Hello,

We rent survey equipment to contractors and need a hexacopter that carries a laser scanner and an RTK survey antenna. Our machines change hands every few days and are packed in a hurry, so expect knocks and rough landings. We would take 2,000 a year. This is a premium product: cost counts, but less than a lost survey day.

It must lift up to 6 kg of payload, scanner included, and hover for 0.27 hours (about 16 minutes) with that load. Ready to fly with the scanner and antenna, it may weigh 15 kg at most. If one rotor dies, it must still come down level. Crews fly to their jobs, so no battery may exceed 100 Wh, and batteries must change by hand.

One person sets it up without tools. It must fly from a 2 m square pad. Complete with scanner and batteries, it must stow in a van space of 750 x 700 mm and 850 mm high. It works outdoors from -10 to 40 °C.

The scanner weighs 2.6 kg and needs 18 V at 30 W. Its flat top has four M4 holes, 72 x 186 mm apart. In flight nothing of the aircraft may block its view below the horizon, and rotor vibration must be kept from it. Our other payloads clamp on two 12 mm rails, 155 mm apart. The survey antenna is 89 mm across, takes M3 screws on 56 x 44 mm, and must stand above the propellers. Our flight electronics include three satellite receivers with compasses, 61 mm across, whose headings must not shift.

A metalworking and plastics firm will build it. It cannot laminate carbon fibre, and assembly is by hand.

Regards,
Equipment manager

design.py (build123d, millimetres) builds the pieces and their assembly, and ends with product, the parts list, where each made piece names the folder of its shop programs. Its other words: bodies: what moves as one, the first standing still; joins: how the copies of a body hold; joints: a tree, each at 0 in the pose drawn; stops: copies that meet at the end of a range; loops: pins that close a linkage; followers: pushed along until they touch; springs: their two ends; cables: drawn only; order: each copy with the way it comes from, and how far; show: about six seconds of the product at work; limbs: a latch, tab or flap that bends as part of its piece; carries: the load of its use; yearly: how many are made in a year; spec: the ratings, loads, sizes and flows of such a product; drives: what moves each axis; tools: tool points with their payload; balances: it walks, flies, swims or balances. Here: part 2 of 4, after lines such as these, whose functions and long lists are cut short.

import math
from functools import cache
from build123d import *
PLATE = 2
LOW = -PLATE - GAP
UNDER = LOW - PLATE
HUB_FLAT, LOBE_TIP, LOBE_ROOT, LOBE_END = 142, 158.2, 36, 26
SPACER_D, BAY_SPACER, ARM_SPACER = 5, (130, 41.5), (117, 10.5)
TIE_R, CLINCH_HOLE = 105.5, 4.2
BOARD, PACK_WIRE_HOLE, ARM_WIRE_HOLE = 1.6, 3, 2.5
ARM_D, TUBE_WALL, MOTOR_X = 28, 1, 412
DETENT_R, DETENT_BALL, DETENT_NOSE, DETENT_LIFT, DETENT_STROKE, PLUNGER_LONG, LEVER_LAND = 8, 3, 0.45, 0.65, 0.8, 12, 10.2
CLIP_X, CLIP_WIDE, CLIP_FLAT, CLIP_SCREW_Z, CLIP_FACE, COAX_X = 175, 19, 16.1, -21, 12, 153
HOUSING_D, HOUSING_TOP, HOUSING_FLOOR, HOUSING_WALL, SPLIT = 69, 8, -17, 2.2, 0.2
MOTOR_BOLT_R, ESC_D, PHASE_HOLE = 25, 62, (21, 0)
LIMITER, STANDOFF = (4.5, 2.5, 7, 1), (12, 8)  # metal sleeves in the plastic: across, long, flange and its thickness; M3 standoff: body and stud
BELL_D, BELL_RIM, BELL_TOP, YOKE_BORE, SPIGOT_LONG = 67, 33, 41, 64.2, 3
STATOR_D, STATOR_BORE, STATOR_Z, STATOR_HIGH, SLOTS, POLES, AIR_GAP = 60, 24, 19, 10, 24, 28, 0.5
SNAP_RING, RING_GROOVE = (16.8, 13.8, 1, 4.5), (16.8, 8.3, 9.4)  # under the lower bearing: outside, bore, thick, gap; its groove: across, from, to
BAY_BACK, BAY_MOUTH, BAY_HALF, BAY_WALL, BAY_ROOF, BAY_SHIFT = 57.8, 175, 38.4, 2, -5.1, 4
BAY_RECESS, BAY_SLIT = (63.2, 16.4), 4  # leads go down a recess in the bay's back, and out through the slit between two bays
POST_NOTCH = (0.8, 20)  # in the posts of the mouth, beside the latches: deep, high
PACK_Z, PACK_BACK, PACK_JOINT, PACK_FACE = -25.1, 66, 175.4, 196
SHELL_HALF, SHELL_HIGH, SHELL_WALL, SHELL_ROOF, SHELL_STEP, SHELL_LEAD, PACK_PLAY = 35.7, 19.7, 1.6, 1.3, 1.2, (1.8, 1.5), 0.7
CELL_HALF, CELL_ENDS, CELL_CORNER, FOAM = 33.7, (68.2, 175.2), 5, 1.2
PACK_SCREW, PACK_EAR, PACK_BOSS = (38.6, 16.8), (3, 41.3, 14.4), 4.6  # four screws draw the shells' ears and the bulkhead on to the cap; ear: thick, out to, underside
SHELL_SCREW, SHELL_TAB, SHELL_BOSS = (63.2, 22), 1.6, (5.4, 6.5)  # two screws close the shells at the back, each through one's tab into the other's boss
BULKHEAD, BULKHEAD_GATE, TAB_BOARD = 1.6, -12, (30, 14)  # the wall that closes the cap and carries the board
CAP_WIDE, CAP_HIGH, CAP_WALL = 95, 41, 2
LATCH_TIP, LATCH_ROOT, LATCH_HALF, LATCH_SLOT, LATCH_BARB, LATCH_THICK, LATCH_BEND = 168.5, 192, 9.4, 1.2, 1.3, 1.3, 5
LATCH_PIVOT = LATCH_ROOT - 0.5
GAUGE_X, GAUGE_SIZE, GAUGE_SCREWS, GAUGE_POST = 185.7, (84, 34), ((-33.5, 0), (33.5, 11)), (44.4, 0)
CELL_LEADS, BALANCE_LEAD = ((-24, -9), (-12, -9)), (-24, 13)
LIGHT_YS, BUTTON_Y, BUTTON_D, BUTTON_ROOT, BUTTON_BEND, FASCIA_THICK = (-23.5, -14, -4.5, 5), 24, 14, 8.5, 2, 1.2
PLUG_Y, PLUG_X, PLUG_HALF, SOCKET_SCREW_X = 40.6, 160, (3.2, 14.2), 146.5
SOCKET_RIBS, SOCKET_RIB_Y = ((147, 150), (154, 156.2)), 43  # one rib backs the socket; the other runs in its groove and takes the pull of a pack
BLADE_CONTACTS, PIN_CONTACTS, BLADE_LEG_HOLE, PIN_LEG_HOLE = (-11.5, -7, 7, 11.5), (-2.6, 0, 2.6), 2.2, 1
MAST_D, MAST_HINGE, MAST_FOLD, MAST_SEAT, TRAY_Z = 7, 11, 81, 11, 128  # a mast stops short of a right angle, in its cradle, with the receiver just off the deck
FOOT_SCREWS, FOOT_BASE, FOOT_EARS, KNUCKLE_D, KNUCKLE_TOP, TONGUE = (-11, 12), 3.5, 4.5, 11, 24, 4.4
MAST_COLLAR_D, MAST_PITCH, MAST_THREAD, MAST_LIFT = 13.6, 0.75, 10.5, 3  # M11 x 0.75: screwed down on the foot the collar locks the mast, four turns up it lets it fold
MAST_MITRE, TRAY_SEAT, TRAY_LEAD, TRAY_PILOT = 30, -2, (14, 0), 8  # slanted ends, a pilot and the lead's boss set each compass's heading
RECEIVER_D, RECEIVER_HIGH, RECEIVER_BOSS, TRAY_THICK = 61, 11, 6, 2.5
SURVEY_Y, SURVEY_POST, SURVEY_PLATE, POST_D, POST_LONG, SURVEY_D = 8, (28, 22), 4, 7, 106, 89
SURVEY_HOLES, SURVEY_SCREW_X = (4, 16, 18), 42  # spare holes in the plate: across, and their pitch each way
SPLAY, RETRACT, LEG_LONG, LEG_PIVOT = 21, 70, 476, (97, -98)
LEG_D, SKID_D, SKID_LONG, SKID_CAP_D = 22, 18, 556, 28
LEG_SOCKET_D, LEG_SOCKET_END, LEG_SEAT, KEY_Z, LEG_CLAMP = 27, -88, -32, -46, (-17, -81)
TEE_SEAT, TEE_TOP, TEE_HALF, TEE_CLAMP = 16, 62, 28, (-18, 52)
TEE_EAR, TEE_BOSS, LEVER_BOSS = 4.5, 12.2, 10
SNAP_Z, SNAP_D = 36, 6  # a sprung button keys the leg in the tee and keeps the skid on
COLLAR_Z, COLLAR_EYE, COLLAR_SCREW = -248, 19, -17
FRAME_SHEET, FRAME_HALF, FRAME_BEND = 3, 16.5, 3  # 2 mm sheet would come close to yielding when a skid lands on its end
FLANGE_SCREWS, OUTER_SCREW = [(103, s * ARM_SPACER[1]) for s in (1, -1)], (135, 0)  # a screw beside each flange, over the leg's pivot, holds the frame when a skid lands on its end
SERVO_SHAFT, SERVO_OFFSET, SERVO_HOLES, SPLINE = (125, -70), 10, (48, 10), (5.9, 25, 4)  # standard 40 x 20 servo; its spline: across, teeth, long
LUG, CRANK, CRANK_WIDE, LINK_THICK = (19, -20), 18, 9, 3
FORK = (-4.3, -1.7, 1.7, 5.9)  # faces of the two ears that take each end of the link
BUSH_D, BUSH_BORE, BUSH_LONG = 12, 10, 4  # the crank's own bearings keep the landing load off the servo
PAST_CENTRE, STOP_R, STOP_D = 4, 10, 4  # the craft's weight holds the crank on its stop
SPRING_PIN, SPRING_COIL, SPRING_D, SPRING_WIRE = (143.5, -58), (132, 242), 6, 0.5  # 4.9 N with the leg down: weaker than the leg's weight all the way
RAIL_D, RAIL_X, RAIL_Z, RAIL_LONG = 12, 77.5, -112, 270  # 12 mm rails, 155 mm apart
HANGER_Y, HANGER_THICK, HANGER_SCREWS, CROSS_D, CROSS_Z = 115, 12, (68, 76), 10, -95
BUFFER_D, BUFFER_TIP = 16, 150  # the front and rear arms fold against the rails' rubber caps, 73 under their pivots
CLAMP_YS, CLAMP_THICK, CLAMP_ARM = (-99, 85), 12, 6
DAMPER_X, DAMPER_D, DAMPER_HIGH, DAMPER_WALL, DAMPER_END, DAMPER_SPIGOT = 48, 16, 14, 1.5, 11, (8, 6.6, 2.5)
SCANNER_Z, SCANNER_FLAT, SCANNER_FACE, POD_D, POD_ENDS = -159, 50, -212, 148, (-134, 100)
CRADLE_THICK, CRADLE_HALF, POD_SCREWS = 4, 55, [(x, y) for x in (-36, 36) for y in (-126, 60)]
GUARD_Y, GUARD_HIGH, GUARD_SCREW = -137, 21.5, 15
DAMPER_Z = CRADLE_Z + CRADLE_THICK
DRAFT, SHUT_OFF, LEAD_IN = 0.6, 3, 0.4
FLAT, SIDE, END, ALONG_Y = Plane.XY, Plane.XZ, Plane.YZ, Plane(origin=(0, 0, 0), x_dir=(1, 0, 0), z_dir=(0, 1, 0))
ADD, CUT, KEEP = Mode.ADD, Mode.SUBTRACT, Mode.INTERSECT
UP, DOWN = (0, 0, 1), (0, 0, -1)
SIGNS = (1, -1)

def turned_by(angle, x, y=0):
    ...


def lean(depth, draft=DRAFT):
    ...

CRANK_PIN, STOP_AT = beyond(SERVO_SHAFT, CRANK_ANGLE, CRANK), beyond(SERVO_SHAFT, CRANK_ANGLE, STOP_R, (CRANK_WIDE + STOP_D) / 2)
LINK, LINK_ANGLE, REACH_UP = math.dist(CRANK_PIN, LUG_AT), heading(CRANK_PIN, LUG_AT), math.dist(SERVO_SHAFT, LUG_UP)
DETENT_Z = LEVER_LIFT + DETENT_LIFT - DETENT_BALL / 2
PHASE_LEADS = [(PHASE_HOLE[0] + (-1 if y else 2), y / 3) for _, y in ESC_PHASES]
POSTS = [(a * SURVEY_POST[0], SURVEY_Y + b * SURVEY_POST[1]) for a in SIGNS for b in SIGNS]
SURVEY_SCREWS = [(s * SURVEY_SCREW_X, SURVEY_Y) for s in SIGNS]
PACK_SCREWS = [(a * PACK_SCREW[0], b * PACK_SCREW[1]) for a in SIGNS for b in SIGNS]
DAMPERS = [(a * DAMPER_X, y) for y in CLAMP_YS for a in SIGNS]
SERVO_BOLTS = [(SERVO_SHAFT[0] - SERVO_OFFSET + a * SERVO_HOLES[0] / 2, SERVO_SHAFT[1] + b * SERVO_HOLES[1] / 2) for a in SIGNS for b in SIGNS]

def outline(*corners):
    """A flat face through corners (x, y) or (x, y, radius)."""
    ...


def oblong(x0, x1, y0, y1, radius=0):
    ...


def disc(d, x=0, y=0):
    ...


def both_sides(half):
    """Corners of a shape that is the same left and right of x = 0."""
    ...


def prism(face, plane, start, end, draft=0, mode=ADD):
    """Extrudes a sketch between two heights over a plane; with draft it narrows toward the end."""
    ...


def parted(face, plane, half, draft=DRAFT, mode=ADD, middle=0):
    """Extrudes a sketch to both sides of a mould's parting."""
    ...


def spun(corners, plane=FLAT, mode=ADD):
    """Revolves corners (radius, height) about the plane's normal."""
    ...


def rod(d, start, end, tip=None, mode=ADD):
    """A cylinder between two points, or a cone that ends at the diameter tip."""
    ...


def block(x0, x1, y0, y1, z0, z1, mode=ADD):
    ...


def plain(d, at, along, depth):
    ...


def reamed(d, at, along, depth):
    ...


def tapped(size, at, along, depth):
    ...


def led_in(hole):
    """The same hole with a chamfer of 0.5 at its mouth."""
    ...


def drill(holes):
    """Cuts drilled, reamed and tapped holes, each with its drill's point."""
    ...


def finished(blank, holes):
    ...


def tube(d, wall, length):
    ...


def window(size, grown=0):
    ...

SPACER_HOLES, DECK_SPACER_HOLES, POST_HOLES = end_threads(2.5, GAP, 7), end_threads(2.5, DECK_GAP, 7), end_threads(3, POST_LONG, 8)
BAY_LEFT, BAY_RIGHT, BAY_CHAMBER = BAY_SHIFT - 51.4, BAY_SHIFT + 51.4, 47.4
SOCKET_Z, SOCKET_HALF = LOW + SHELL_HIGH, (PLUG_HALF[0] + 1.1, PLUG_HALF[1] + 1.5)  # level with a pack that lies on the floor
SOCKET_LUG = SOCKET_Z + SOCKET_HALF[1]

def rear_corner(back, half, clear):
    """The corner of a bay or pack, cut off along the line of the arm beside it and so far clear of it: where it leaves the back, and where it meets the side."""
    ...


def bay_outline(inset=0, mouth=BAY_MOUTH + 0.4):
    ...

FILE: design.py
@cache
def bay_room():
    inner = bay_outline(BAY_WALL, BAY_MOUTH - 2)
    hook = CAP_WIDE / 2 + 0.6  # the pack's latches catch behind these two ribs
    mouth = [(BAY_MOUTH - 2, BAY_SHIFT - hook), (BAY_MOUTH + 3, BAY_SHIFT - hook), (BAY_MOUTH + 3, BAY_SHIFT + hook), (BAY_MOUTH - 2, BAY_SHIFT + hook)]
    with BuildPart() as p:
        prism(outline(*inner[:7], *mouth, *inner[7:]), FLAT, LOW, BAY_ROOF, DRAFT)
        prism(oblong(137.5, 145, BAY_HALF + 0.2, BAY_CHAMBER - 2.2), FLAT, LOW, -15, SHUT_OFF)  # way out for the socket's leads
        for ends in SOCKET_RIBS:
            prism(oblong(*ends, SOCKET_RIB_Y, BAY_CHAMBER), FLAT, BAY_ROOF, LOW, DRAFT, CUT)
    return p.part


def post_notches():
    deep, high = POST_NOTCH
    with BuildPart() as p:
        prism(oblong(BAY_LEFT - 6, BAY_RIGHT + 6, PACK_Z - high / 2 - 1.8, PACK_Z + high / 2 + 1.8), END, BAY_MOUTH + 20, BAY_MOUTH + 0.2 - deep, 5)
    return p.part


def make_battery_bay():
    top = BAY_ROOF + 1.6
    with BuildPart() as p:
        prism(outline(*bay_outline()), FLAT, LOW, top, DRAFT)
        add([bay_room(), post_notches()], mode=CUT)
        with BuildSketch(FLAT.offset(top)) as ribs:
            for k in range(8):
                add(oblong(HUB_FLAT + 0.5 + 4.4 * k, HUB_FLAT + 1.6 + 4.4 * k, -60, 60))
            for y in (-38, -12, 20, 44.5):
                add(oblong(HUB_FLAT + 0.5, BAY_MOUTH, y, y + 1.1))
            add([oblong(149.5, 165, -9.7, 18.8), oblong(143, 156, 35, 46)])
            add(outline(*bay_outline(0.6, BAY_MOUTH - 0.1)), mode=KEEP)
            add(outline(*bay_outline(0.6, BAY_MOUTH - 0.1)).cut(outline(*bay_outline(1.7, BAY_MOUTH - 1.2))))
            add(oblong(BAY_BACK, 80, -BAY_HALF, BAY_HALF), mode=CUT)  # the rim ends short of the top plate's grommets
        extrude(amount=-PLATE - top)
        for s in SIGNS:
            x, y = BAY_SPACER[0], s * BAY_SPACER[1]
            prism(oblong(x - 4.3, x + 4.3, s * (BAY_HALF - 1), y + s * 4.3, 0), FLAT, LOW, LOW + 3)
            rod(SPACER_D + 0.3, (x, y, LOW), (x, y, LOW + 3), mode=CUT)
        rod(6, (SOCKET_SCREW_X, PLUG_Y, BAY_ROOF), (SOCKET_SCREW_X, PLUG_Y, SOCKET_LUG), 5.8)
        rod(1.8, (SOCKET_SCREW_X, PLUG_Y, SOCKET_LUG), (SOCKET_SCREW_X, PLUG_Y, BAY_ROOF + 1.5), mode=CUT)
        rod(34, (108, 0, BAY_ROOF), (108, 0, top), mode=CUT)  # room for the front mast's screws
    return p.part


def shell_form(front, wall, roof, long, deep):
    """The outside of a shell, or what lies inside a wall and a roof. Its cut corners and its chamfer, long by deep, lead the pack into its bay."""
    back, half, high = PACK_BACK + wall, SHELL_HALF - wall, SHELL_HIGH - roof
    side = [*rear_corner(back, half, BAY_SLIT / 2 + BAY_WALL + PACK_PLAY + wall), (front, half)]
    with BuildPart() as p:
        prism(outline(*side, *((x, -y) for x, y in side[::-1])), FLAT, 0, high, DRAFT)
        prism(outline((back - long, high - 2 * deep), (back + 2 * long, high + deep), (back - long, high + deep)), SIDE, -50, 50, mode=CUT)
    return p.part


@cache
def shell_room():
    return shell_form(PACK_JOINT + 1, SHELL_WALL, SHELL_ROOF, 0.6, 0.5)


def make_pack_shell():
    (ear, ear_out, ear_low), (x, y), r = PACK_EAR, SHELL_SCREW, SHELL_BOSS[0] / 2
    inner = SHELL_HALF - SHELL_WALL
    with BuildPart() as p:
        add(shell_form(PACK_JOINT + 5, 0, 0, *SHELL_LEAD))
        for s, high, hole in ((1, SHELL_TAB, 2.4), (-1, SHELL_BOSS[1], 1.8)):
            prism(outline((PACK_BACK + 1, s * y - r), (PACK_BACK + 1, s * y + r), (x - r, s * y + r, r - 0.1), (x - r, s * y - r, r - 0.1)), FLAT, 0, high, DRAFT)
            rod(hole, (x, s * y, 0), (x, s * y, high), mode=CUT)
            prism(outline((s * inner, ear_low), (s * ear_out, ear_low), (s * ear_out, SHELL_HIGH, 2), (s * inner, SHELL_HIGH)), END, PACK_JOINT - ear, PACK_JOINT)
            rod(2.4, (PACK_JOINT - ear, s * PACK_SCREW[0], PACK_SCREW[1]), (PACK_JOINT, s * PACK_SCREW[0], PACK_SCREW[1]), mode=CUT)
        add(shell_room(), mode=CUT)
        split(bisect_by=END.offset(PACK_JOINT), keep=Keep.BOTTOM)
        block(PACK_BACK + 8, PACK_JOINT - 5, inner + 0.02, inner + 0.78, 0, -SHELL_STEP)  # a lip on one side and its seat on the other locate the halves
        block(PACK_BACK + 7.9, PACK_JOINT - 4.9, 0.2 - inner, -inner - 0.82, 0, SHELL_STEP + 0.1, CUT)
    return p.part


def cap_section(inset=0):
    return oblong(BAY_SHIFT - CAP_WIDE / 2 + inset, BAY_SHIFT + CAP_WIDE / 2 - inset, inset - CAP_HIGH / 2, CAP_HIGH / 2 - inset, 3.5 - inset)


@cache
def cap_room():
    with BuildPart() as p:
        prism(cap_section(CAP_WALL), END, PACK_JOINT, PACK_FACE - CAP_WALL, DRAFT)
        prism(oblong(BULKHEAD_GATE - 3, BULKHEAD_GATE + 3, CAP_WALL - CAP_HIGH / 2 - 0.5, 0), END, PACK_JOINT, PACK_JOINT + BULKHEAD + 0.5, DRAFT)  # room for the bulkhead's gate scar
        for y, z in PACK_SCREWS:  # bosses, joined to the walls beside them
            out, r = math.copysign(1, y) * (PACK_BOSS / 2 if y > 0 else 6), PACK_BOSS / 2
            prism(oblong(y - math.copysign(r, y), y + out, z - math.copysign(r, z), z + math.copysign(6, z), r - 0.1), END, PACK_FACE - CAP_WALL, PACK_JOINT + BULKHEAD, DRAFT, CUT)
            rod(1.8, (PACK_JOINT + BULKHEAD, y, z), (PACK_JOINT + BULKHEAD + 10, y, z), 1.6)
    return p.part


BOSS_CLEAR = PACK_SCREW[1] - PACK_BOSS / 2 - 0.3  # the board and the bulkhead's wall end short of the cap's bosses


def make_pack_bulkhead():
    """Closes the cap's back and carries the board. Its two walls shut the latches' slots off from the board, and stop the latches."""
    front, high = PACK_JOINT + BULKHEAD, CAP_HIGH / 2 - CAP_WALL - 0.1
    wide, notch = CAP_WIDE / 2 - CAP_WALL - 0.1, LATCH_HALF + LATCH_SLOT
    stop_at = CAP_WIDE / 2 - CAP_WALL - (LATCH_PIVOT - PACK_JOINT) * math.tan(math.radians(LATCH_BEND))
    with BuildPart() as p:
        with Locations((0, BAY_SHIFT)):
            prism(outline(*both_sides([(wide, -high, 1.5), (wide, -notch), (stop_at, -notch), (stop_at, notch), (wide, notch), (wide, high, 1.5)])), END, PACK_JOINT, front)
            for s, tall in zip(SIGNS, (high, BOSS_CLEAR)):
                prism(oblong(s * (stop_at - 1.5), s * stop_at, -tall, tall), END, front, PACK_FACE - CAP_WALL - 0.2, DRAFT)
        for s in SIGNS:
            prism(oblong(-SHELL_HALF + SHELL_WALL + 0.3, SHELL_HALF - SHELL_WALL - 0.3, s * (SHELL_HIGH - SHELL_ROOF - 0.1), s * (SHELL_HIGH - SHELL_ROOF - 1.1)), END, PACK_JOINT, PACK_JOINT - 1.5)  # lips that enter the shells
        for y, z in PACK_SCREWS:
            prism(oblong(y - 1.2, y + 1.2, z - math.copysign(1.2, z), z + math.copysign(5, z), 1.15), END, PACK_JOINT, front, mode=CUT)
        for y, z in GAUGE_SCREWS:
            rod(5, (front, y, z), (GAUGE_X, y, z), 4.8)
            rod(1.8, (GAUGE_X, y, z), (GAUGE_X - 7, y, z), mode=CUT)
        for y, (half, tall) in ((0, TAB_BOARD), (PLUG_Y, PLUG_HALF)):
            prism(oblong(y - half - 0.2, y + half + 0.2, -tall - 0.2, tall + 0.2), END, PACK_JOINT, front, mode=CUT)
    return p.part


def make_pack_cap():
    half, inside = CAP_WIDE / 2, PACK_FACE - CAP_WALL
    with BuildPart() as p:
        prism(cap_section(), END, PACK_JOINT, PACK_FACE, DRAFT)
        chamfer(p.faces().sort_by(Axis.X)[-1].edges(), 0.8)
        add(cap_room(), mode=CUT)
        for s in SIGNS:
            y = lambda out: BAY_SHIFT + s * (half + out)
            barb = [(PACK_JOINT, y(-CAP_WALL)), (LATCH_TIP, y(0.1 - CAP_WALL)), (LATCH_TIP, y(-0.3)), (BAY_MOUTH - 3.4, y(LATCH_BARB)), (BAY_MOUTH - 2.7, y(LATCH_BARB)), (BAY_MOUTH - 2.7, y(0)), (PACK_JOINT, y(0))]
            prism(outline(*barb), FLAT, -LATCH_HALF, LATCH_HALF)
            for z in SIGNS:
                block(PACK_JOINT - 1, LATCH_ROOT, y(-CAP_WALL - 1), y(1), z * LATCH_HALF, z * (LATCH_HALF + LATCH_SLOT), CUT)
            block(PACK_JOINT + 1, LATCH_ROOT, y(LATCH_THICK - CAP_WALL), y(1), -LATCH_HALF, LATCH_HALF, CUT)
            for k in range(5):
                block(178 + 2.6 * k, 179 + 2.6 * k, y(-1), y(0.3), 1 - LATCH_HALF, LATCH_HALF - 1)  # finger grip
        rod(2.8, (inside + 0.5, *GAUGE_POST), (GAUGE_X + BOARD, *GAUGE_POST), 2.6)  # backs the board at its plug
        for y in LIGHT_YS:
            prism(oblong(y - 0.9, y + 0.9, -3.2, 3.2, 0.9), END, inside - 1, PACK_FACE, mode=CUT)
        rod(BUTTON_D + 0.4, (inside - 1, BUTTON_Y, 0), (PACK_FACE, BUTTON_Y, 0), mode=CUT)
    return p.part


def make_pack_fascia():
    """Four light bars, and the button on a thin arm, 0.4 over the board's switch."""
    inside = PACK_FACE - CAP_WALL
    with BuildPart() as p:
        prism(oblong(LIGHT_YS[0] - 3, LIGHT_YS[-1] + 3, -5, 5, 1), END, inside - FASCIA_THICK, inside)
        prism(oblong(LIGHT_YS[-1], BUTTON_Y, -2, 2), END, inside - FASCIA_THICK, inside - 0.1)
        for y in LIGHT_YS:
            prism(oblong(y - 0.75, y + 0.75, -3, 3, 0.75), END, inside, PACK_FACE)
        rod(BUTTON_D, (inside - FASCIA_THICK, BUTTON_Y, 0), (PACK_FACE - 0.1, BUTTON_Y, 0))
    return p.part


def make_pack_board():
    with BuildPart() as p:
        with BuildSketch():
            left, right, top, notch = BAY_SHIFT - GAUGE_SIZE[0] / 2, BAY_SHIFT + GAUGE_SIZE[0] / 2, GAUGE_SIZE[1] / 2, PACK_SCREW[0] - PACK_BOSS / 2 - 0.4
            upper = [(right, BOSS_CLEAR, 1), (notch, BOSS_CLEAR, 1.2), (notch, top, 1), (-notch, top, 1), (-notch, BOSS_CLEAR, 1.2), (left, BOSS_CLEAR, 0.5)]
            add(outline(*upper, *((x, -y, r) for x, y, r in upper[::-1])))
            with Locations(*GAUGE_SCREWS):
                Circle(1.2, mode=CUT)
            with Locations(*CELL_LEADS):
                Circle(PACK_WIRE_HOLE / 2, mode=CUT)
            with Locations(*((PLUG_Y, z) for z in BLADE_CONTACTS)):
                Circle(BLADE_LEG_HOLE / 2, mode=CUT)
            with Locations(*((PLUG_Y, z) for z in PIN_CONTACTS)):
                Circle(PIN_LEG_HOLE / 2, mode=CUT)
        extrude(amount=BOARD)
    return p.part


# Masts and survey antenna

FOOT_HOLES = [plain(2.6, (0, 6, MAST_HINGE), (0, -1, 0), 13)]
CRADLE_X = 19


@cache
def foot_blank():
    fold, top, r = math.radians(MAST_FOLD), MAST_HINGE + FOOT_EARS, MAST_COLLAR_D / 2
    cradle = MAST_HINGE - r / math.sin(fold) + CRADLE_X / math.tan(fold)
    with BuildPart() as p:
        prism(oblong(-6.8, 5.1, -5.5, 5.5), FLAT, 0, top, DRAFT)
        prism(oblong(-4.5, 6, -TONGUE / 2 - 0.15, TONGUE / 2 + 0.15), FLAT, top, FOOT_BASE, DRAFT, CUT)
        prism(oblong(-16, CRADLE_X + 2, -5.4, 5.4, 3), FLAT, 0, FOOT_BASE, 1)
        prism(oblong(CRADLE_X, CRADLE_X + 4, -r - 2.4, r + 2.4, 1), FLAT, 0, 16, DRAFT)
        prism(outline((-r - 0.1, cradle, r - 0.5), (r + 0.1, cradle, r - 0.5), (r + 0.3, 17), (-r - 0.3, 17)), END, CRADLE_X - 1, CRADLE_X + 5, mode=CUT)
        for x in FOOT_SCREWS:
            rod(2.9, (x, 0, 0), (x, 0, FOOT_BASE), mode=CUT)
    return p.part


def make_mast_foot():
    return finished(foot_blank(), FOOT_HOLES)


KNUCKLE_NECK, MAST_BORE = 9.8, MAST_D / 2 + 0.04


def mitre(z):
    """The slanted plane in which a mast's tube ends."""
    return Plane((0, 0, z), z_dir=(-math.sin(math.radians(MAST_MITRE)), 0, math.cos(math.radians(MAST_MITRE))))


def mast_socket(seat, mouth):
    """The bore for an end of the tube, with its slanted floor."""
    floor = seat - math.copysign(3, mouth - seat)
    with BuildPart() as p:
        rod(2 * MAST_BORE, (0, 0, floor), (0, 0, mouth), 2 * (MAST_BORE + lean(mouth - floor)))
        split(bisect_by=mitre(seat), keep=Keep.TOP if mouth > seat else Keep.BOTTOM)
    return p.part


def make_mast_knuckle():
    r, neck, shoulder = KNUCKLE_D / 2, KNUCKLE_NECK / 2, FOOT_EARS + MAST_LIFT - 0.5
    with BuildPart() as p:
        prism(outline((-4.1, -4.1, 4), (4.1, -4.1, 4), (4.1, shoulder + 0.3), (-4.1, shoulder + 0.3), (-4.45, 4.4), (-4.45, 3), (-4.1, 1)), SIDE, -TONGUE / 2, TONGUE / 2)
        spun([(0, shoulder - 0.1), (neck, shoulder), (neck, MAST_THREAD), (r, MAST_THREAD), (r, KNUCKLE_TOP), (0, KNUCKLE_TOP)])
        add(mast_socket(MAST_SEAT, KNUCKLE_TOP), mode=CUT)
        rod(2.7, (0, -3, 0), (0, 3, 0), mode=CUT)
    return p.part


MAST_COLLAR_BORE, MAST_COLLAR_LIP, MAST_COLLAR_TURN = KNUCKLE_D - MAST_PITCH, MAST_THREAD - MAST_LIFT, 360 * MAST_LIFT / MAST_PITCH


def make_mast_collar():
    """It goes on over the tongue, and the plain end of its bore keeps it on."""
    r, bore, thread_r = MAST_COLLAR_D / 2, MAST_COLLAR_BORE / 2, KNUCKLE_D / 2
    with BuildPart() as p:
        spun([(bore, FOOT_EARS), (r, FOOT_EARS), (r, KNUCKLE_TOP - LEAD_IN), (r - LEAD_IN, KNUCKLE_TOP), (thread_r, KNUCKLE_TOP), (thread_r, MAST_COLLAR_LIP), (bore, MAST_COLLAR_LIP)])
    return p.part


MAST_LONG = TRAY_Z + TRAY_SEAT - MAST_SEAT


def make_mast_tube():
    with BuildPart() as p:
        add(Pos(0, 0, -MAST_D) * tube(MAST_D, TUBE_WALL, MAST_LONG + 2 * MAST_D))
        split(bisect_by=mitre(0), keep=Keep.TOP)
        split(bisect_by=mitre(MAST_LONG), keep=Keep.BOTTOM)
    return p.part


def make_receiver_tray():
    r, mouth = RECEIVER_D / 2, TRAY_SEAT - 12
    with BuildPart() as p:
        spun([(0, mouth), (5.1, mouth), (5.4, 0, 1), (r - lean(TRAY_THICK, 1), 0, 1.2), (r, TRAY_THICK), (0, TRAY_THICK)])
        add(mast_socket(TRAY_SEAT, mouth), mode=CUT)
        spun([(TRAY_PILOT / 2 - 1.4, TRAY_THICK), (TRAY_PILOT / 2, TRAY_THICK), (TRAY_PILOT / 2 - 0.1, TRAY_THICK + 1.5), (TRAY_PILOT / 2 - 1.3, TRAY_THICK + 1.5)])
        rod(9, (*TRAY_LEAD, 0), (*TRAY_LEAD, TRAY_THICK), mode=CUT)  # it passes the lead's plug
    return p.part


def make_antenna_plate():
    with BuildPart() as p:
        with BuildSketch():
            add(outline(*both_sides([(29, SURVEY_Y + 42, 3), (55, SURVEY_Y, 3), (29, SURVEY_Y - 42, 3)])))
            with Locations(*POSTS):
                Circle(1.7, mode=CUT)
            with Locations(*SURVEY_SCREWS):
                Circle(1.45, mode=CUT)
            with Locations((0, SURVEY_Y)), GridLocations(*SURVEY_HOLES[1:], 2, 3):
                Circle(SURVEY_HOLES[0] / 2, mode=CUT)
        extrude(amount=SURVEY_PLATE)
    return p.part


def make_antenna_post():
    return finished(tube(POST_D, 0, POST_LONG), POST_HOLES)


# Landing gear

FRAME_OUT = FRAME_HALF + FRAME_SHEET
FRAME_ENDS = (87, 141)
FRAME_KNEE = UNDER - FRAME_SHEET - FRAME_BEND


def across_frame(hole, d, at):
    return hole(d, (at[0], FRAME_OUT, at[1]), (0, -1, 0), 2 * FRAME_OUT + 1)


FRAME_HOLES = [across_frame(reamed, 5.02, LEG_PIVOT), across_frame(plain, 3, SPRING_PIN), across_frame(plain, 9, SERVO_SHAFT), *(across_frame(plain, 3.1, at) for at in SERVO_BOLTS),
               *(plain(2.9, (ARM_SPACER[0], s * ARM_SPACER[1], UNDER), DOWN, FRAME_SHEET + 1) for s in SIGNS), *(plain(3.4, (*at, UNDER), DOWN, FRAME_SHEET + 1) for at in FLANGE_SCREWS)]
FRAME_BASE_HOLES = [(3.4, *OUTER_SCREW)]
FRAME_SIDE = [(FRAME_ENDS[1], FRAME_KNEE), (FRAME_ENDS[1], FRAME_KNEE - 1), (149, FRAME_KNEE - 2, 2), (149, -87, 4), (118, -89, 10), (103, -107, 6), (FRAME_ENDS[0], -107, 8), (FRAME_ENDS[0], FRAME_KNEE)]


def make_retract_frame():
    outer = FRAME_BEND + FRAME_SHEET
    channel = [(FRAME_OUT, FRAME_KNEE), (FRAME_OUT, UNDER, outer), (-FRAME_OUT, UNDER, outer), (-FRAME_OUT, FRAME_KNEE), (-FRAME_HALF, FRAME_KNEE),
               (-FRAME_HALF, UNDER - FRAME_SHEET, FRAME_BEND), (FRAME_HALF, UNDER - FRAME_SHEET, FRAME_BEND), (FRAME_HALF, FRAME_KNEE)]
    with BuildPart() as p:
        prism(outline(*channel), END, *FRAME_ENDS)
        for s in SIGNS:
            prism(outline(*FRAME_SIDE), SIDE, s * FRAME_HALF, s * FRAME_OUT)
        for d, x, y in FRAME_BASE_HOLES:
            rod(d, (x, y, UNDER), (x, y, UNDER - FRAME_SHEET), mode=CUT)
        drill(FRAME_HOLES)
    return p.part


CRANK_PLATE_HOLES = [reamed(BUSH_D, (*SERVO_SHAFT, BUSH_LONG), DOWN, BUSH_LONG + 1), reamed(STOP_D + 0.02, (*STOP_AT, BUSH_LONG), DOWN, BUSH_LONG + 1),
                     *(tapped(3, (*at, BUSH_LONG), DOWN, BUSH_LONG + 1) for at in SERVO_BOLTS)]


@cache
def crank_plate_blank():
    (outer, top), (inner, low) = SERVO_BOLTS[0], SERVO_BOLTS[-1]
    x, z = STOP_AT
    with BuildPart() as p:
        with BuildSketch():
            add(outline((inner - 4, top + 4, 3), (inner - 4, low - 4, 3), (x - 10, low - 4, 4), (x - 4, z - 5, 4), (x + 4, z - 5, 4), (outer + 4, low - 3, 3), (outer + 4, top + 4, 3)))
            add(oblong(inner + 5, SERVO_SHAFT[0] - 11, low, top, 4), mode=CUT)
        extrude(amount=BUSH_LONG)
    return p.part


def make_crank_plate():
    return finished(crank_plate_blank(), CRANK_PLATE_HOLES)


def fork_holes(x, z):
    return [plain(4, (x, FORK[0] - 1, z), (0, 1, 0), 4.2), tapped(3, (x, FORK[3] + 1, z), (0, -1, 0), 6.5)]


JOURNAL_D, CRANK_END, CRANK_COLLAR = BUSH_BORE - 0.14, FRAME_HALF - 0.2, FRAME_HALF - BUSH_LONG - 0.2  # the journals run as cast
OUTPUT_D, OUTPUT_FLAT, OUTPUT_DEEP = 6, 2, 6  # the coupling's shaft
CRANK_HOLES = fork_holes(CRANK, 0)


@cache
def crank_core(side):
    """Hollows the shaft from one end. The socket at +y takes the servo's coupling with more play than the bushes have."""
    with BuildPart() as p:
        rod(4.2 if side > 0 else 5.6, (0, side * CRANK_END, 0), (0, side, 0), 3.2)
        if side > 0:
            prism(disc(OUTPUT_D + 0.25).cut(oblong(OUTPUT_FLAT + 0.14, 5, -5, 5)).face(), ALONG_Y, CRANK_END, CRANK_END - OUTPUT_DEEP, DRAFT)
    return p.part


@cache
def crank_blank():
    r, half = JOURNAL_D / 2, CRANK_WIDE / 2
    end = [(r, CRANK_COLLAR - 3), (r + 1.5, CRANK_COLLAR - 1.8), (r + 1.5, CRANK_COLLAR - 0.05), (r, CRANK_COLLAR), (r, CRANK_END - LEAD_IN), (r - LEAD_IN, CRANK_END)]
    with BuildPart() as ears:
        for y0, y1 in (FORK[:2], FORK[2:]):
            parted(oblong(0, CRANK + CRANK_WIDE, y0, y1), FLAT, half + 1, 1.5)
        prism(outline((-1, -half), (CRANK + half, -half, half), (CRANK + half, half, half), (-1, half)), SIDE, -7, 7, mode=KEEP)
    with BuildPart() as p:
        spun([(0, -CRANK_END), *((x, -y) for x, y in end[::-1]), *end, (0, CRANK_END)], ALONG_Y)
        add(ears.part)
        add([crank_core(s) for s in SIGNS], mode=CUT)
    return p.part


def make_retract_crank():
    return finished(crank_blank(), CRANK_HOLES)


LINK_HOLES = [reamed(4, (x, 0, LINK_THICK), DOWN, LINK_THICK + 1) for x in (0, LINK)]


@cache
def link_blank():
    with BuildPart() as p:
        with BuildSketch():
            with Locations((LINK / 2, 0)):
                SlotCenterToCenter(LINK, 8.5)
        extrude(amount=LINK_THICK)
    return p.part


def make_retract_link():
    return finished(link_blank(), LINK_HOLES)

LEG_SOCKET_HOLES = [led_in(plain(LEG_D + 0.1, (0, 0, LEG_SOCKET_END), UP, LEG_SEAT - LEG_SOCKET_END)), reamed(5.04, (0, FRAME_HALF, 0), (0, -1, 0), 2 * FRAME_HALF + 1), *fork_holes(*LUG),
                    plain(3.2, (LEG_CLAMP[0], -6, LEG_CLAMP[1]), (0, 1, 0), 5.2), tapped(3, (LEG_CLAMP[0], 6, LEG_CLAMP[1]), (0, -1, 0), 5.9),
                    tapped(3, (14.5, 0, KEY_Z), (-1, 0, 0), 5)]


def leg_socket_core():
    return [(0, -12), (8.7, -13, 1.5), (10.6, LEG_SOCKET_END), (0, LEG_SOCKET_END)]


@cache
def leg_socket_blank():
    r, out = LEG_SOCKET_D / 2, FRAME_HALF - 0.15
    with BuildPart() as ears:
        prism(outline((-7, 7, 6.5), (7, 7, 6.5), (7, -12), (3, -26, 2), (-3, -26, 2), (-7, -12)), SIDE, -out, out)
        prism(outline(*both_sides([(8, out - 0.25), (1e-3, out)])[:2], (-8, out - 0.25), (-8, 0.25 - out), (0, -out), (8, 0.25 - out)), FLAT, -30, 10, mode=KEEP)
        prism(outline((-8, 11.3), (0, 11), (8, 11.3), (8, -11.3), (0, -11), (-8, -11.3)), FLAT, -9, 10, mode=CUT)
    with BuildPart() as fork:
        prism(outline((8, LUG[1] + 6), (LUG[0] + 4.8, LUG[1] + 4, 4), (LUG[0] + 4.8, LUG[1] - 4, 4), (8, LUG[1] - 14)), SIDE, -7, 7)
        prism(outline((8, FORK[0] - 0.3), (25, FORK[0] + 0.15), (25, FORK[1] - 0.25), (8, FORK[1] + 0.15), (8, FORK[2] - 0.15), (25, FORK[2] + 0.25), (25, FORK[3] - 0.15), (8, FORK[3] + 0.3), (7, 0)), FLAT, -40, 0, mode=KEEP)
    with BuildPart() as p:
        spun([(0, -8), (r - 1, -9.5, 3), (r, -16), (r, LEG_SOCKET_END), (0, LEG_SOCKET_END)])
        add([ears.part, fork.part])
        prism(oblong(-5.6, 5.6, LEG_CLAMP[1] - 6, LEG_CLAMP[1] + 6, 1.5), END, -8, LEG_CLAMP[0] - 4.5, 1.5)
        prism(oblong(-1.5, 1.5, LEG_SOCKET_END - 2, LEG_SOCKET_END + 26, 1.2), END, -23, -8, 2, CUT)
        rod(8, (10, 0, KEY_Z), (14.5, 0, KEY_Z), 7.4)
        spun(leg_socket_core(), mode=CUT)
    return p.part


def make_leg_socket():
    return finished(leg_socket_blank(), LEG_SOCKET_HOLES)


LEG_TUBE = LEG_LONG + LEG_SEAT - TEE_SEAT
LEG_TUBE_HOLES = [plain(3.3, (LEG_D / 2, 0, LEG_TUBE + KEY_Z - LEG_SEAT), (-1, 0, 0), 3), plain(SNAP_D + 0.1, (0, LEG_D / 2, SNAP_Z - TEE_SEAT), (0, -1, 0), 3)]


def make_leg_tube():
    return finished(tube(LEG_D, TUBE_WALL, LEG_TUBE), LEG_TUBE_HOLES)


COLLAR_EARS = (-3, 6.9)
COLLAR_HOLES = [plain(3, (COLLAR_EYE, 5, 0), (0, -1, 0), 11), plain(2.45, (COLLAR_SCREW, 7, 0), (0, -1, 0), 6.6), plain(3.1, (COLLAR_SCREW, -4, 0), (0, 1, 0), 3.5)]


@cache
def collar_blank():
    with BuildPart() as p:
        parted(disc(LEG_D + 4.6), FLAT, 5)
        parted(oblong(COLLAR_SCREW - 4, -10, *COLLAR_EARS, 1), FLAT, 4.5)
        parted(oblong(11, COLLAR_EYE + 4, -4, 4, 1), FLAT, 4)
        for s in SIGNS:
            rod(LEG_D, (0, 0, 0), (0, 0, 5 * s), LEG_D + 2 * lean(5), CUT)
            prism(oblong(-24, -9, -0.7, 0.7), FLAT, 5 * s, 0, DRAFT, CUT)
            prism(oblong(14, COLLAR_EYE + 6, -0.9, 0.9), FLAT, 5 * s, 0, DRAFT, CUT)  # fork for the spring's hook
    return p.part


def make_leg_collar():
    return finished(collar_blank(), COLLAR_HOLES)


TEE_HOLES = [led_in(plain(SKID_D + 0.1, (0, TEE_HALF, 0), (0, -1, 0), 2 * TEE_HALF + 1)), plain(LEG_D + 0.05, (0, 0, TEE_TOP), DOWN, TEE_TOP - TEE_SEAT), plain(3.2, (5, *TEE_CLAMP), (-1, 0, 0), 11),
             plain(SNAP_D + 0.1, (0, LEG_SOCKET_D / 2, SNAP_Z), (0, -1, 0), 5), plain(2.6, (TEE_BOSS, 0, 0), (-1, 0, 0), 2 * TEE_BOSS + 1)]


def tee_core():
    return [(0, 2), (7.3, 2), (10.2, TEE_SEAT), (10.2 + lean(TEE_TOP - TEE_SEAT), TEE_TOP - 2), (LEG_D / 2 + 0.6, TEE_TOP), (0, TEE_TOP)]


@cache
def tee_blank():
    r, (y, z) = LEG_SOCKET_D / 2, TEE_CLAMP
    with BuildPart() as p:
        parted(disc(SKID_D + 5.6), SIDE, TEE_HALF)
        spun([(0, 0), (10.5, 0), (r, TEE_SEAT - 2), (r, TEE_TOP), (0, TEE_TOP)])
        prism(oblong(-4.6, 4.6, z - 7, z + 7, 1.5), SIDE, 9, 4.5 - y, DRAFT)
        for s in SIGNS:
            prism(oblong(-7, -4, z + s * 2.8, z + s * 4.6), SIDE, 9, 4 - y, DRAFT)  # ribs that keep the bolt's head from turning
            rod(7.6, (s * 10, 0, 0), (s * TEE_BOSS, 0, 0), 7)  # for the bolt that centres the skid
        prism(oblong(-0.85, 0.85, z - 22, TEE_TOP + 2, 0.6), SIDE, 24, 8, DRAFT, CUT)
        spun(tee_core(), mode=CUT)
        for s in SIGNS:
            rod(SKID_D - 0.8, (0, 0, 0), (0, s * TEE_HALF, 0), SKID_D - 0.8 + 2 * lean(TEE_HALF), CUT)
    return p.part


def make_skid_tee():
    return finished(tee_blank(), TEE_HOLES)


WING_THICK, WING_FLOOR = 6, 3


def make_release_lever():
    with BuildPart() as p:
        prism(outline((-4.6, -4.9, 4), (20, -2.2, 1.5), (20, 2.2, 1.5), (-4.6, 4.9, 4)), FLAT, 0, WING_THICK, 1)
        with BuildSketch(FLAT.offset(WING_FLOOR)):
            RegularPolygon(2.74, 6, major_radius=False)  # ISO 4032 M3, pressed in
        extrude(amount=WING_THICK, mode=CUT)
        rod(8.6, (0, 0, 0), (0, 0, -LEVER_BOSS), 8.2)  # lifts the lever clear of the tee
        prism(outline((4.6, -2.3, 0.6), (17.8, -1, 0.6), (17.8, 1, 0.6), (4.6, 2.3, 0.6)), FLAT, WING_THICK, 2, 1, CUT)
        rod(3.2, (0, 0, WING_FLOOR), (0, 0, -LEVER_BOSS), 3.5, CUT)
    return p.part


SKID_HOLES = [plain(2.6, (SKID_D / 2, 0, SKID_LONG / 2), (-1, 0, 0), SKID_D + 1)]


def make_skid_tube():
    return finished(tube(SKID_D, TUBE_WALL, SKID_LONG), SKID_HOLES)


CAP_DEEP = 30


def make_skid_cap():
    r, bore = SKID_CAP_D / 2, SKID_D / 2 - 0.3  # stretched on
    groove = lambda z: [(r, z + 1.2), (r - 0.8, z), (r, z - 1.2)]
    with BuildPart() as p:
        spun([(0, 0), (0, 6), (r, 6, 7), *groove(-6), *groove(-18), (r, -CAP_DEEP + 6), (r - 3, -CAP_DEEP), (bore + 0.6, -CAP_DEEP), (bore, -CAP_DEEP + 1), (bore, 0)])
    return p.part


# Payload


def rail_eye_holes(thick, side=1):
    x = side * RAIL_X
    return [led_in(plain(RAIL_D + 0.1, (x, RAIL_Z, thick), DOWN, thick + 1)), led_in(plain(RAIL_D + 0.1, (x, RAIL_Z, 0), UP, 1)), tapped(3, (x + side * 11, RAIL_Z, thick / 2), (-side, 0, 0), 6)]


RAIL_EYE = [(RAIL_X - 9.5, RAIL_Z + 7, 4), (RAIL_X - 9.5, RAIL_Z - 9.5, 9), (RAIL_X + 11, RAIL_Z - 9.5, 6), (RAIL_X + 11, RAIL_Z + 7, 4)]
HANGER_HOLES = [*rail_eye_holes(HANGER_THICK), plain(CROSS_D + 0.1, (RAIL_X - 5.5, CROSS_Z, HANGER_THICK / 2), (1, 0, 0), 12),
                *(tapped(3, (x, UNDER, HANGER_THICK / 2), (0, -1, 0), 7) for x in HANGER_SCREWS)]


@cache
def hanger_blank():
    left, right = RAIL_X - 5.5, RAIL_X + 5.5
    with BuildPart() as p:
        prism(outline((right, UNDER, 1), (64, UNDER, 1), (64, UNDER - 11, 4), (left, UNDER - 22, 10), (left, RAIL_Z + 10, 2), *RAIL_EYE, (right, RAIL_Z + 10, 2)), FLAT, 0, HANGER_THICK)
    return p.part


def make_rail_hanger():
    return finished(hanger_blank(), HANGER_HOLES)


CLAMP_UNDER = DAMPER_Z + DAMPER_HIGH
CLAMP_HOLES = [hole for s in SIGNS for hole in (*rail_eye_holes(CLAMP_THICK, s), plain(DAMPER_SPIGOT[0], (s * DAMPER_X, CLAMP_UNDER + CLAMP_ARM, CLAMP_THICK / 2), (0, -1, 0), CLAMP_ARM + 1))]


@cache
def clamp_blank():
    """A bridge from rail to rail, so that the load does not turn it on them."""
    with BuildPart() as p:
        prism(outline(*both_sides([(64, CLAMP_UNDER, 3), *RAIL_EYE, (72, CLAMP_UNDER + CLAMP_ARM, 8)])), FLAT, 0, CLAMP_THICK)
    return p.part


def make_rail_clamp():
    return finished(clamp_blank(), CLAMP_HOLES)


CROSS_LONG = 2 * RAIL_X + 11


def make_cross_tube():
    return tube(CROSS_D, TUBE_WALL, CROSS_LONG)


def make_payload_rail():
    return tube(RAIL_D, TUBE_WALL, RAIL_LONG)


CRADLE_HOLES = [tapped(3, (x, y, CRADLE_THICK), DOWN, CRADLE_THICK + 1) for x, y in DAMPERS + [(s * GUARD_SCREW, GUARD_Y) for s in SIGNS]]


@cache
def cradle_blank():
    with BuildPart() as p:
        with BuildSketch():
            add(oblong(-CRADLE_HALF, CRADLE_HALF, GUARD_Y - 5, POD_ENDS[1] - 5, 5))
            with Locations(*POD_SCREWS):
                Circle(2.25, mode=CUT)
            with Locations((0, -12)):
                RectangleRounded(70, 116, 10, mode=CUT)
        extrude(amount=CRADLE_THICK)
    return p.part


def make_cradle_plate():
    return finished(cradle_blank(), CRADLE_HOLES)


GUARD_THICK = 8
GUARD_HOLES = [plain(3.2, (s * GUARD_SCREW, GUARD_HIGH, GUARD_THICK / 2), (0, -1, 0), GUARD_HIGH + 1) for s in SIGNS]


@cache
def guard_blank():
    with BuildPart() as p:
        prism(outline(*both_sides([(10.5, 14, 8), (10.5, 0), (19.5, 0), (19.5, GUARD_HIGH, 1.5)])), FLAT, 0, GUARD_THICK)
    return p.part


def make_cable_guard():
    return finished(guard_blank(), GUARD_HOLES)


# Bought parts

BUTTON_HEADS = {2.5: (4.7, 1.4), 3: (5.7, 1.65), 4: (7.6, 2.2)}
CAP_HEADS = {2.5: 4.5, 3: 5.5, 4: 7}
PAN_HEADS = {2.2: (4.2, 1.8), 2.9: (5.5, 2.4)}
NUTS = {2.5: (5, 2, 2.75), 3: (5.5, 2.4, 0), 4: (7, 3.2, 5)}


def screw(head, shank, key):
    with BuildPart() as p:
        spun([(0, head[-1][1]), *head[::-1], *shank, (0, shank[-1][1])])
        with BuildSketch(FLAT.offset(head[-1][1])):
            RegularPolygon(key / 2, 6, major_radius=False)
        extrude(amount=-0.55 * head[-1][1], mode=CUT)
    return p.part


@cache
def button_screw(d, length):
    across, high = BUTTON_HEADS[d]
    return screw([(across / 2, 0), (across / 2, 0.15 * high), (0.42 * across, 0.55 * high), (0.24 * across, high)], [(d / 2, 0), (d / 2, -length)], 0.62 * d)


@cache
def cap_screw(d, length):
    r = CAP_HEADS[d] / 2
    return screw([(r, 0), (r, 0.9 * d), (0.9 * r, d)], [(d / 2, 0), (d / 2, -length)], 0.8 * d)


@cache
def tapping_screw(d, length):
    across, high = PAN_HEADS[d]
    return screw([(across / 2, 0), (across / 2, 0.58 * high), (0.33 * across, high)], [(d / 2, 0), (d / 2, 0.8 * d - length), (0.1 * d, -length)], 0.6 * d)


@cache
def shoulder_screw(d, long, thread, thread_long):
    r = d / 2 - 0.02
    return screw([(0.75 * d, 0), (0.75 * d, 1.9), (0.65 * d, 2.3)], [(r, 0), (r, -long), (thread / 2, -long), (thread / 2, -long - thread_long)], 0.6 * d)


@cache
def hex_bolt(d, length):
    with BuildPart() as p:
        with BuildSketch():
            RegularPolygon(NUTS[d][0] / 2, 6, major_radius=False, rotation=30)
        extrude(amount=2)
        rod(d, (0, 0, 0), (0, 0, -length))
    return p.part


@cache
def standoff():
    """Its stud points to -z."""
    body, stud = STANDOFF
    with BuildPart() as p:
        with BuildSketch():
            RegularPolygon(2.75, 6, major_radius=False)
        extrude(amount=body)
        rod(3, (0, 0, 0), (0, 0, -stud))
        rod(3, (0, 0, body), (0, 0, body - 7), mode=CUT)
    return p.part


@cache
def limiter():
    d, long, flange, thick = LIMITER
    with BuildPart() as p:
        spun([(1.6, -thick), (flange / 2, -thick), (flange / 2, 0), (d / 2, 0), (d / 2, long), (1.6, long)])
    return p.part


def make_plunger():
    floor = DETENT_Z - DETENT_BALL / 2 - DETENT_STROKE
    with BuildPart() as p:
        spun([(0, DETENT_NOSE - PLUNGER_LONG), (2.5, DETENT_NOSE - PLUNGER_LONG), (2.5, DETENT_NOSE), (DETENT_BALL / 2 + 0.03, DETENT_NOSE), (DETENT_BALL / 2 + 0.03, floor), (0, floor)])
        block(-0.4, 0.4, -3, 3, DETENT_NOSE - PLUNGER_LONG, DETENT_NOSE - PLUNGER_LONG + 1, CUT)
    return p.part


def make_plunger_ball():
    with BuildPart() as p:
        Sphere(DETENT_BALL / 2)
    return p.part


def make_lead_bush():
    with BuildPart() as p:
        rod(11, (*PHASE_HOLE, HOUSING_TOP - LIMITER[1]), (*PHASE_HOLE, HOUSING_TOP + 3))
        for lead_at in PHASE_LEADS:
            rod(3, (*lead_at, 0), (*lead_at, STATOR_Z), mode=CUT)
    return p.part


def make_snap_button():
    """The button looks along +y; its V of spring strip lies up the leg."""
    wall, thick, apex = LEG_D / 2 - TUBE_WALL - 0.5, 0.4, 32
    with BuildPart() as p:
        prism(outline((wall, -4), (wall, 4), (0, apex), (-wall, 4), (-wall, 0), (thick - wall, 0), (thick - wall, 4), (0, apex - 1.3), (wall - thick, 4), (wall - thick, -4)), END, -3, 3)
        spun([(0, LEG_SOCKET_D / 2 + 0.6), (SNAP_D / 2, LEG_SOCKET_D / 2 + 0.6, 1.5), (SNAP_D / 2, wall - 0.1), (SNAP_D / 2 - thick, wall - 0.1), (SNAP_D / 2 - thick, LEG_SOCKET_D / 2 + 0.2, 1.1), (0, LEG_SOCKET_D / 2 + 0.2)], ALONG_Y)
        rod(SNAP_D - 2 * thick, (0, wall - 1, 0), (0, wall + 1, 0), mode=CUT)
    return p.part


@cache
def nut(d):
    flats, high, collar = NUTS[d]
    with BuildPart() as p:
        with BuildSketch():
            RegularPolygon(flats / 2, 6, major_radius=False)
        extrude(amount=high)
        if collar:
            rod(0.94 * flats, (0, 0, high), (0, 0, collar), 0.8 * flats)
        Hole(d / 2)
    return p.part


@cache
def ring(outside, bore, high):
    return tube(outside, (outside - bore) / 2, high)


@cache
def clinch_nut(d):
    with BuildPart() as p:
        spun([(d / 2, -0.9), (CLINCH_HOLE / 2, -0.9), (CLINCH_HOLE / 2, 0), (3.15, 0), (3.15, 1.5), (d / 2, 1.5)])
    return p.part


def grooved_pin(length):
    return tube(3.06, 0, length)  # ISO 8740, 3 mm; its three ridges are drawn as a plain oversize


def grommet(hole, bore, grip):
    with BuildPart() as p:
        r, lip = hole / 2, hole / 2 + 0.8
        spun([(bore / 2, -1), (lip, -1), (lip, 0), (r, 0), (r, grip), (lip, grip), (lip, grip + 1), (bore / 2, grip + 1)])
    return p.part


@cache
def oval_grommet(size):
    with BuildPart() as p:
        prism(window(size), FLAT, 0, PLATE)
        for start, end in ((0, -1), (PLATE, PLATE + 1)):
            prism(window(size, 1.5), FLAT, start, end)
        prism(window(size, -1), FLAT, -1, PLATE + 1, mode=CUT)
    return p.part


def make_snap_ring():
    outside, bore, thick, gap = SNAP_RING
    with BuildPart() as p:
        add(ring(outside, bore, thick))
        block(0, outside, -gap / 2, gap / 2, 0, thick, CUT)
    return p.part


def make_damper():
    """As fitted, with its spigot in the bridge at z = 0. Its free height is 16.5; it is drawn 0.2 into what it presses on."""
    (spigot, bore, long), end, wall = DAMPER_SPIGOT, DAMPER_END / 2, DAMPER_WALL
    low, high, middle = -0.2, DAMPER_HIGH + 0.2, DAMPER_HIGH / 2
    with BuildPart() as p:
        with BuildSketch(SIDE):
            with BuildLine():
                Polyline((end - 1, low + wall), (bore / 2, low + wall), (bore / 2, -long), (spigot / 2, -long), (spigot / 2, low), (end, low))
                ThreePointArc((end, low), (DAMPER_D / 2, middle), (end, high))
                Polyline((end, high), (2, high), (2, high - wall), (end - 1, high - wall))
                ThreePointArc((end - 1, high - wall), (DAMPER_D / 2 - wall, middle), (end - 1, low + wall))
            make_face()
        revolve(axis=Axis.Z)
    return p.part


def make_rail_cap():
    """Stretched on the rail's end at z = 0, and pushed home against the hanger."""
    r, bore, mouth, tip = BUFFER_D / 2, RAIL_D / 2 - 0.3, HANGER_Y + HANGER_THICK / 2 - RAIL_LONG / 2, BUFFER_TIP - RAIL_LONG / 2
    with BuildPart() as p:
        spun([(0, 0), (bore, 0), (bore, mouth + 1), (bore + 0.6, mouth), (r, mouth), (r, tip - r), (0, tip - r)])
        with Locations((0, 0, tip - r)):
            Sphere(r, arc_size1=0, align=(Align.CENTER, Align.CENTER, Align.MIN))
    return p.part


def make_stator():
    top = STATOR_Z + STATOR_HIGH
    with BuildPart() as p:
        with BuildSketch(FLAT.offset(STATOR_Z)):
            Circle(STATOR_D / 2)
            Circle(STATOR_D / 2 - 1.2, mode=CUT)
            with PolarLocations(STATOR_D / 2, SLOTS, 180 / SLOTS):
                Rectangle(4, 1.8, mode=CUT)
            Circle(19)
            with PolarLocations(24, SLOTS):
                Rectangle(11, 2.4)
            Circle(STATOR_BORE / 2, mode=CUT)
        extrude(amount=STATOR_HIGH)
        with PolarLocations(0, SLOTS):
            prism(oblong(-2.3, 2.3, STATOR_Z - 3.2, top + 3.2, 2.3), END, 19.6, 28)
    return p.part


def make_magnet_ring():
    face = STATOR_D / 2 + AIR_GAP
    with BuildPart() as p:
        with BuildSketch(FLAT.offset(STATOR_Z - 0.5)):
            Circle(YOKE_BORE / 2 + 0.5)
            Circle(face, mode=CUT)
            with PolarLocations(face, POLES):
                Rectangle(6, 1.4, mode=CUT)
        extrude(amount=STATOR_HIGH + 1)
        spun([(YOKE_BORE / 2, 14), (BELL_D / 2, 14), (BELL_D / 2, BELL_RIM), (YOKE_BORE / 2, BELL_RIM)])
    return p.part


def case(long, wide, high, radius=3):
    with BuildPart() as p:
        prism(oblong(-long / 2, long / 2, -wide / 2, wide / 2, radius), FLAT, 0, high)
    return p.part


CELL_HIGH, FOAM_SIZE = SHELL_HIGH - SHELL_ROOF - FOAM, (96, 56)


def make_cell_stack():
    with BuildPart() as p:
        for k in range(6):
            prism(oblong(-CELL_HALF, CELL_HALF, (k / 3 - 1) * CELL_HIGH, ((k + 1) / 3 - 1) * CELL_HIGH, 1.5), END, *CELL_ENDS)
        prism(outline((CELL_ENDS[0], -CELL_HALF, CELL_CORNER), (CELL_ENDS[1], -CELL_HALF), (CELL_ENDS[1], CELL_HALF), (CELL_ENDS[0], CELL_HALF, CELL_CORNER)), FLAT, -CELL_HIGH, CELL_HIGH, mode=KEEP)
        block(CELL_ENDS[1], CELL_ENDS[1] + BOARD, -TAB_BOARD[0], TAB_BOARD[0], -TAB_BOARD[1], TAB_BOARD[1])
    return p.part


CONTACTS = [(z, 1.5) for z in BLADE_CONTACTS] + [(z, 0.4) for z in PIN_CONTACTS]  # height and half width


def make_pack_plug():
    """The pack's live contacts lie deep in slots, which have funnels and 0.5 of play each way."""
    wide, tall = PLUG_HALF
    with BuildPart() as p:
        with Locations((0, PLUG_Y)):
            prism(oblong(-wide, wide, -tall, tall), END, PLUG_X + 1, GAUGE_X)
            prism(oblong(-wide, wide, -tall, tall), END, PLUG_X + 1, PLUG_X, 35)
            for z, half in CONTACTS:
                prism(oblong(-half - 0.5, half + 0.5, z - 0.9, z + 0.9), END, PLUG_X, PLUG_X + 9, mode=CUT)
                prism(oblong(-half - 0.8, half + 0.8, z - 1.2, z + 1.2), END, PLUG_X, PLUG_X + 0.9, 25, CUT)
    return p.part


def make_bay_socket():
    """Its shroud leads the plug on before the blades touch."""
    (wide, tall), mouth = SOCKET_HALF, PLUG_X + 9
    room = lambda more: oblong(-PLUG_HALF[0] - 0.3 - more, PLUG_HALF[0] + 0.3 + more, -PLUG_HALF[1] - 0.6 - more, PLUG_HALF[1] + 0.6 + more)
    with BuildPart() as p:
        with Locations((0, PLUG_Y, SOCKET_Z)):
            prism(oblong(-wide, wide, -tall, tall), END, PLUG_X - 10, mouth)
            prism(room(0), END, PLUG_X, mouth, mode=CUT)
            prism(room(0.5), END, mouth, mouth - 2, 20, CUT)
            for z, half in CONTACTS:
                prism(outline((PLUG_X, z - 0.4), (PLUG_X + 6, z - 0.4), (PLUG_X + 7, z), (PLUG_X + 6, z + 0.4), (PLUG_X, z + 0.4)), SIDE, -half, half)
        block(SOCKET_RIBS[1][0] - 0.05, SOCKET_RIBS[1][1] + 0.05, SOCKET_RIB_Y - 0.1, BAY_CHAMBER, LOW, BAY_ROOF, CUT)
        block(SOCKET_SCREW_X - 3, PLUG_X - 10, PLUG_Y - 3.7, PLUG_Y + 2.2, SOCKET_LUG - 1.5, SOCKET_LUG)
        rod(2.4, (SOCKET_SCREW_X, PLUG_Y, SOCKET_LUG - 2), (SOCKET_SCREW_X, PLUG_Y, SOCKET_LUG), mode=CUT)
    return p.part


@cache
def plug_pair(size):
    long, wide, high = size[2:]
    with BuildPart() as p:
        prism(outline((-wide / 2, -long / 2), (wide / 2, -long / 2), (wide / 2, long / 2, wide / 3), (-wide / 2, long / 2, wide / 3)), FLAT, 0, high)
    return p.part


def make_cable_tie():
    """Its adhesive base lies at z = 0, and its loop goes round an arm's leads."""
    with BuildPart() as p:
        block(-6, 6, -6, 6, 0, -1.1)
        prism(oblong(-6, 6, -12, -0.5, 2), END, -1.25, 1.25)
        prism(oblong(-5, 5, -11, -1.1, 1), END, -1.25, 1.25, mode=CUT)
    return p.part


def make_receiver():
    r = RECEIVER_D / 2
    with BuildPart() as p:
        spun([(0, 0), (r, 0), (r, RECEIVER_HIGH - 2.5, 3), (r / 2, RECEIVER_HIGH - 0.5, 60), (0, RECEIVER_HIGH)])
        rod(TRAY_PILOT + 0.2, (0, 0, 0), (0, 0, 2), mode=CUT)
        rod(8.8, (*TRAY_LEAD, 0), (*TRAY_LEAD, -RECEIVER_BOSS), 8.4)
    return p.part


def make_survey_antenna():
    r = SURVEY_D / 2
    with BuildPart() as p:
        spun([(0, -14), (5.5, -14), (5.5, 0), (r, 0), (r, 5, 2), (31, 5), (27, 19, 12), (0, 22)])
        for x, y in POSTS:
            rod(3.4, (x, y - SURVEY_Y, 0), (x, y - SURVEY_Y, 5), mode=CUT)
    return p.part


def make_radio_antenna():
    with BuildPart() as p:
        prism(oblong(-9.5, 9.5, CLIP_FACE, CLIP_FACE + 9, 2), FLAT, -88, -12)
        rod(3, (0, CLIP_FACE, CLIP_SCREW_Z), (0, CLIP_FACE + 8, CLIP_SCREW_Z), mode=CUT)
        prism(oblong(-6.5, 6.5, -30, -15, 1), SIDE, -CLIP_FACE - 9, -CLIP_FACE - 8.4, mode=CUT)  # panel at its head
        for s in SIGNS:
            block(s * 9.2, s * 9.5, CLIP_FACE + 4.3, CLIP_FACE + 4.7, -88, -30, CUT)  # seam of its two shells
    return p.part


SERVO_FLANGE, SERVO_EARS, OUTPUT_END = FRAME_OUT + STANDOFF[0], 2.5, CRANK_END - OUTPUT_DEEP + 0.7
SERVO_TOP = SERVO_FLANGE - 9
SERVO_EAR_HOLES = [(x - SERVO_SHAFT[0], z - SERVO_SHAFT[1]) for x, z in SERVO_BOLTS]


def make_servo_case():
    """Its shaft lies on the y axis and points to -y."""
    x = -SERVO_OFFSET
    with BuildPart() as p:
        prism(oblong(x - 20, x + 20, -10, 10, 1), ALONG_Y, SERVO_TOP, SERVO_TOP + 37)
        prism(oblong(x - 27.5, x + 27.5, -9.5, 9.5, 2), ALONG_Y, SERVO_FLANGE, SERVO_FLANGE + SERVO_EARS)
        for y in range(15, 29, 3):  # cooling fins
            for s in SIGNS:
                block(x - 21, x + 21, SERVO_TOP + y, SERVO_TOP + y + 1.5, s * 9, s * 10, CUT)
        rod(SPLINE[0] + 0.1, (0, SERVO_TOP, 0), (0, SERVO_TOP + 8, 0), mode=CUT)
        for u, v in SERVO_EAR_HOLES:
            rod(4.2, (u, SERVO_FLANGE, v), (u, SERVO_FLANGE + SERVO_EARS, v), mode=CUT)
    return p.part


def spline_section():
    d, teeth, _ = SPLINE
    return outline(*(turned_by(180 * k / teeth, d / 2 - 0.3 * (k % 2)) for k in range(2 * teeth)))


def make_servo_output():
    with BuildPart() as p:
        prism(spline_section(), ALONG_Y, SERVO_TOP - SPLINE[2], SERVO_TOP)
        rod(SPLINE[0] + 0.04, (0, SERVO_TOP, 0), (0, SERVO_TOP + 8, 0))
    return p.part


def make_servo_coupling():
    with BuildPart() as p:
        rod(OUTPUT_D - 0.06, (0, OUTPUT_END, 0), (0, FRAME_HALF, 0))
        block(OUTPUT_FLAT, 5, 0, FRAME_HALF, -5, 5, CUT)
        rod(8.4, (0, FRAME_HALF, 0), (0, SERVO_TOP - 0.3, 0))
        prism(spline_section(), ALONG_Y, SERVO_TOP - SPLINE[2], SERVO_TOP, mode=CUT)
    return p.part
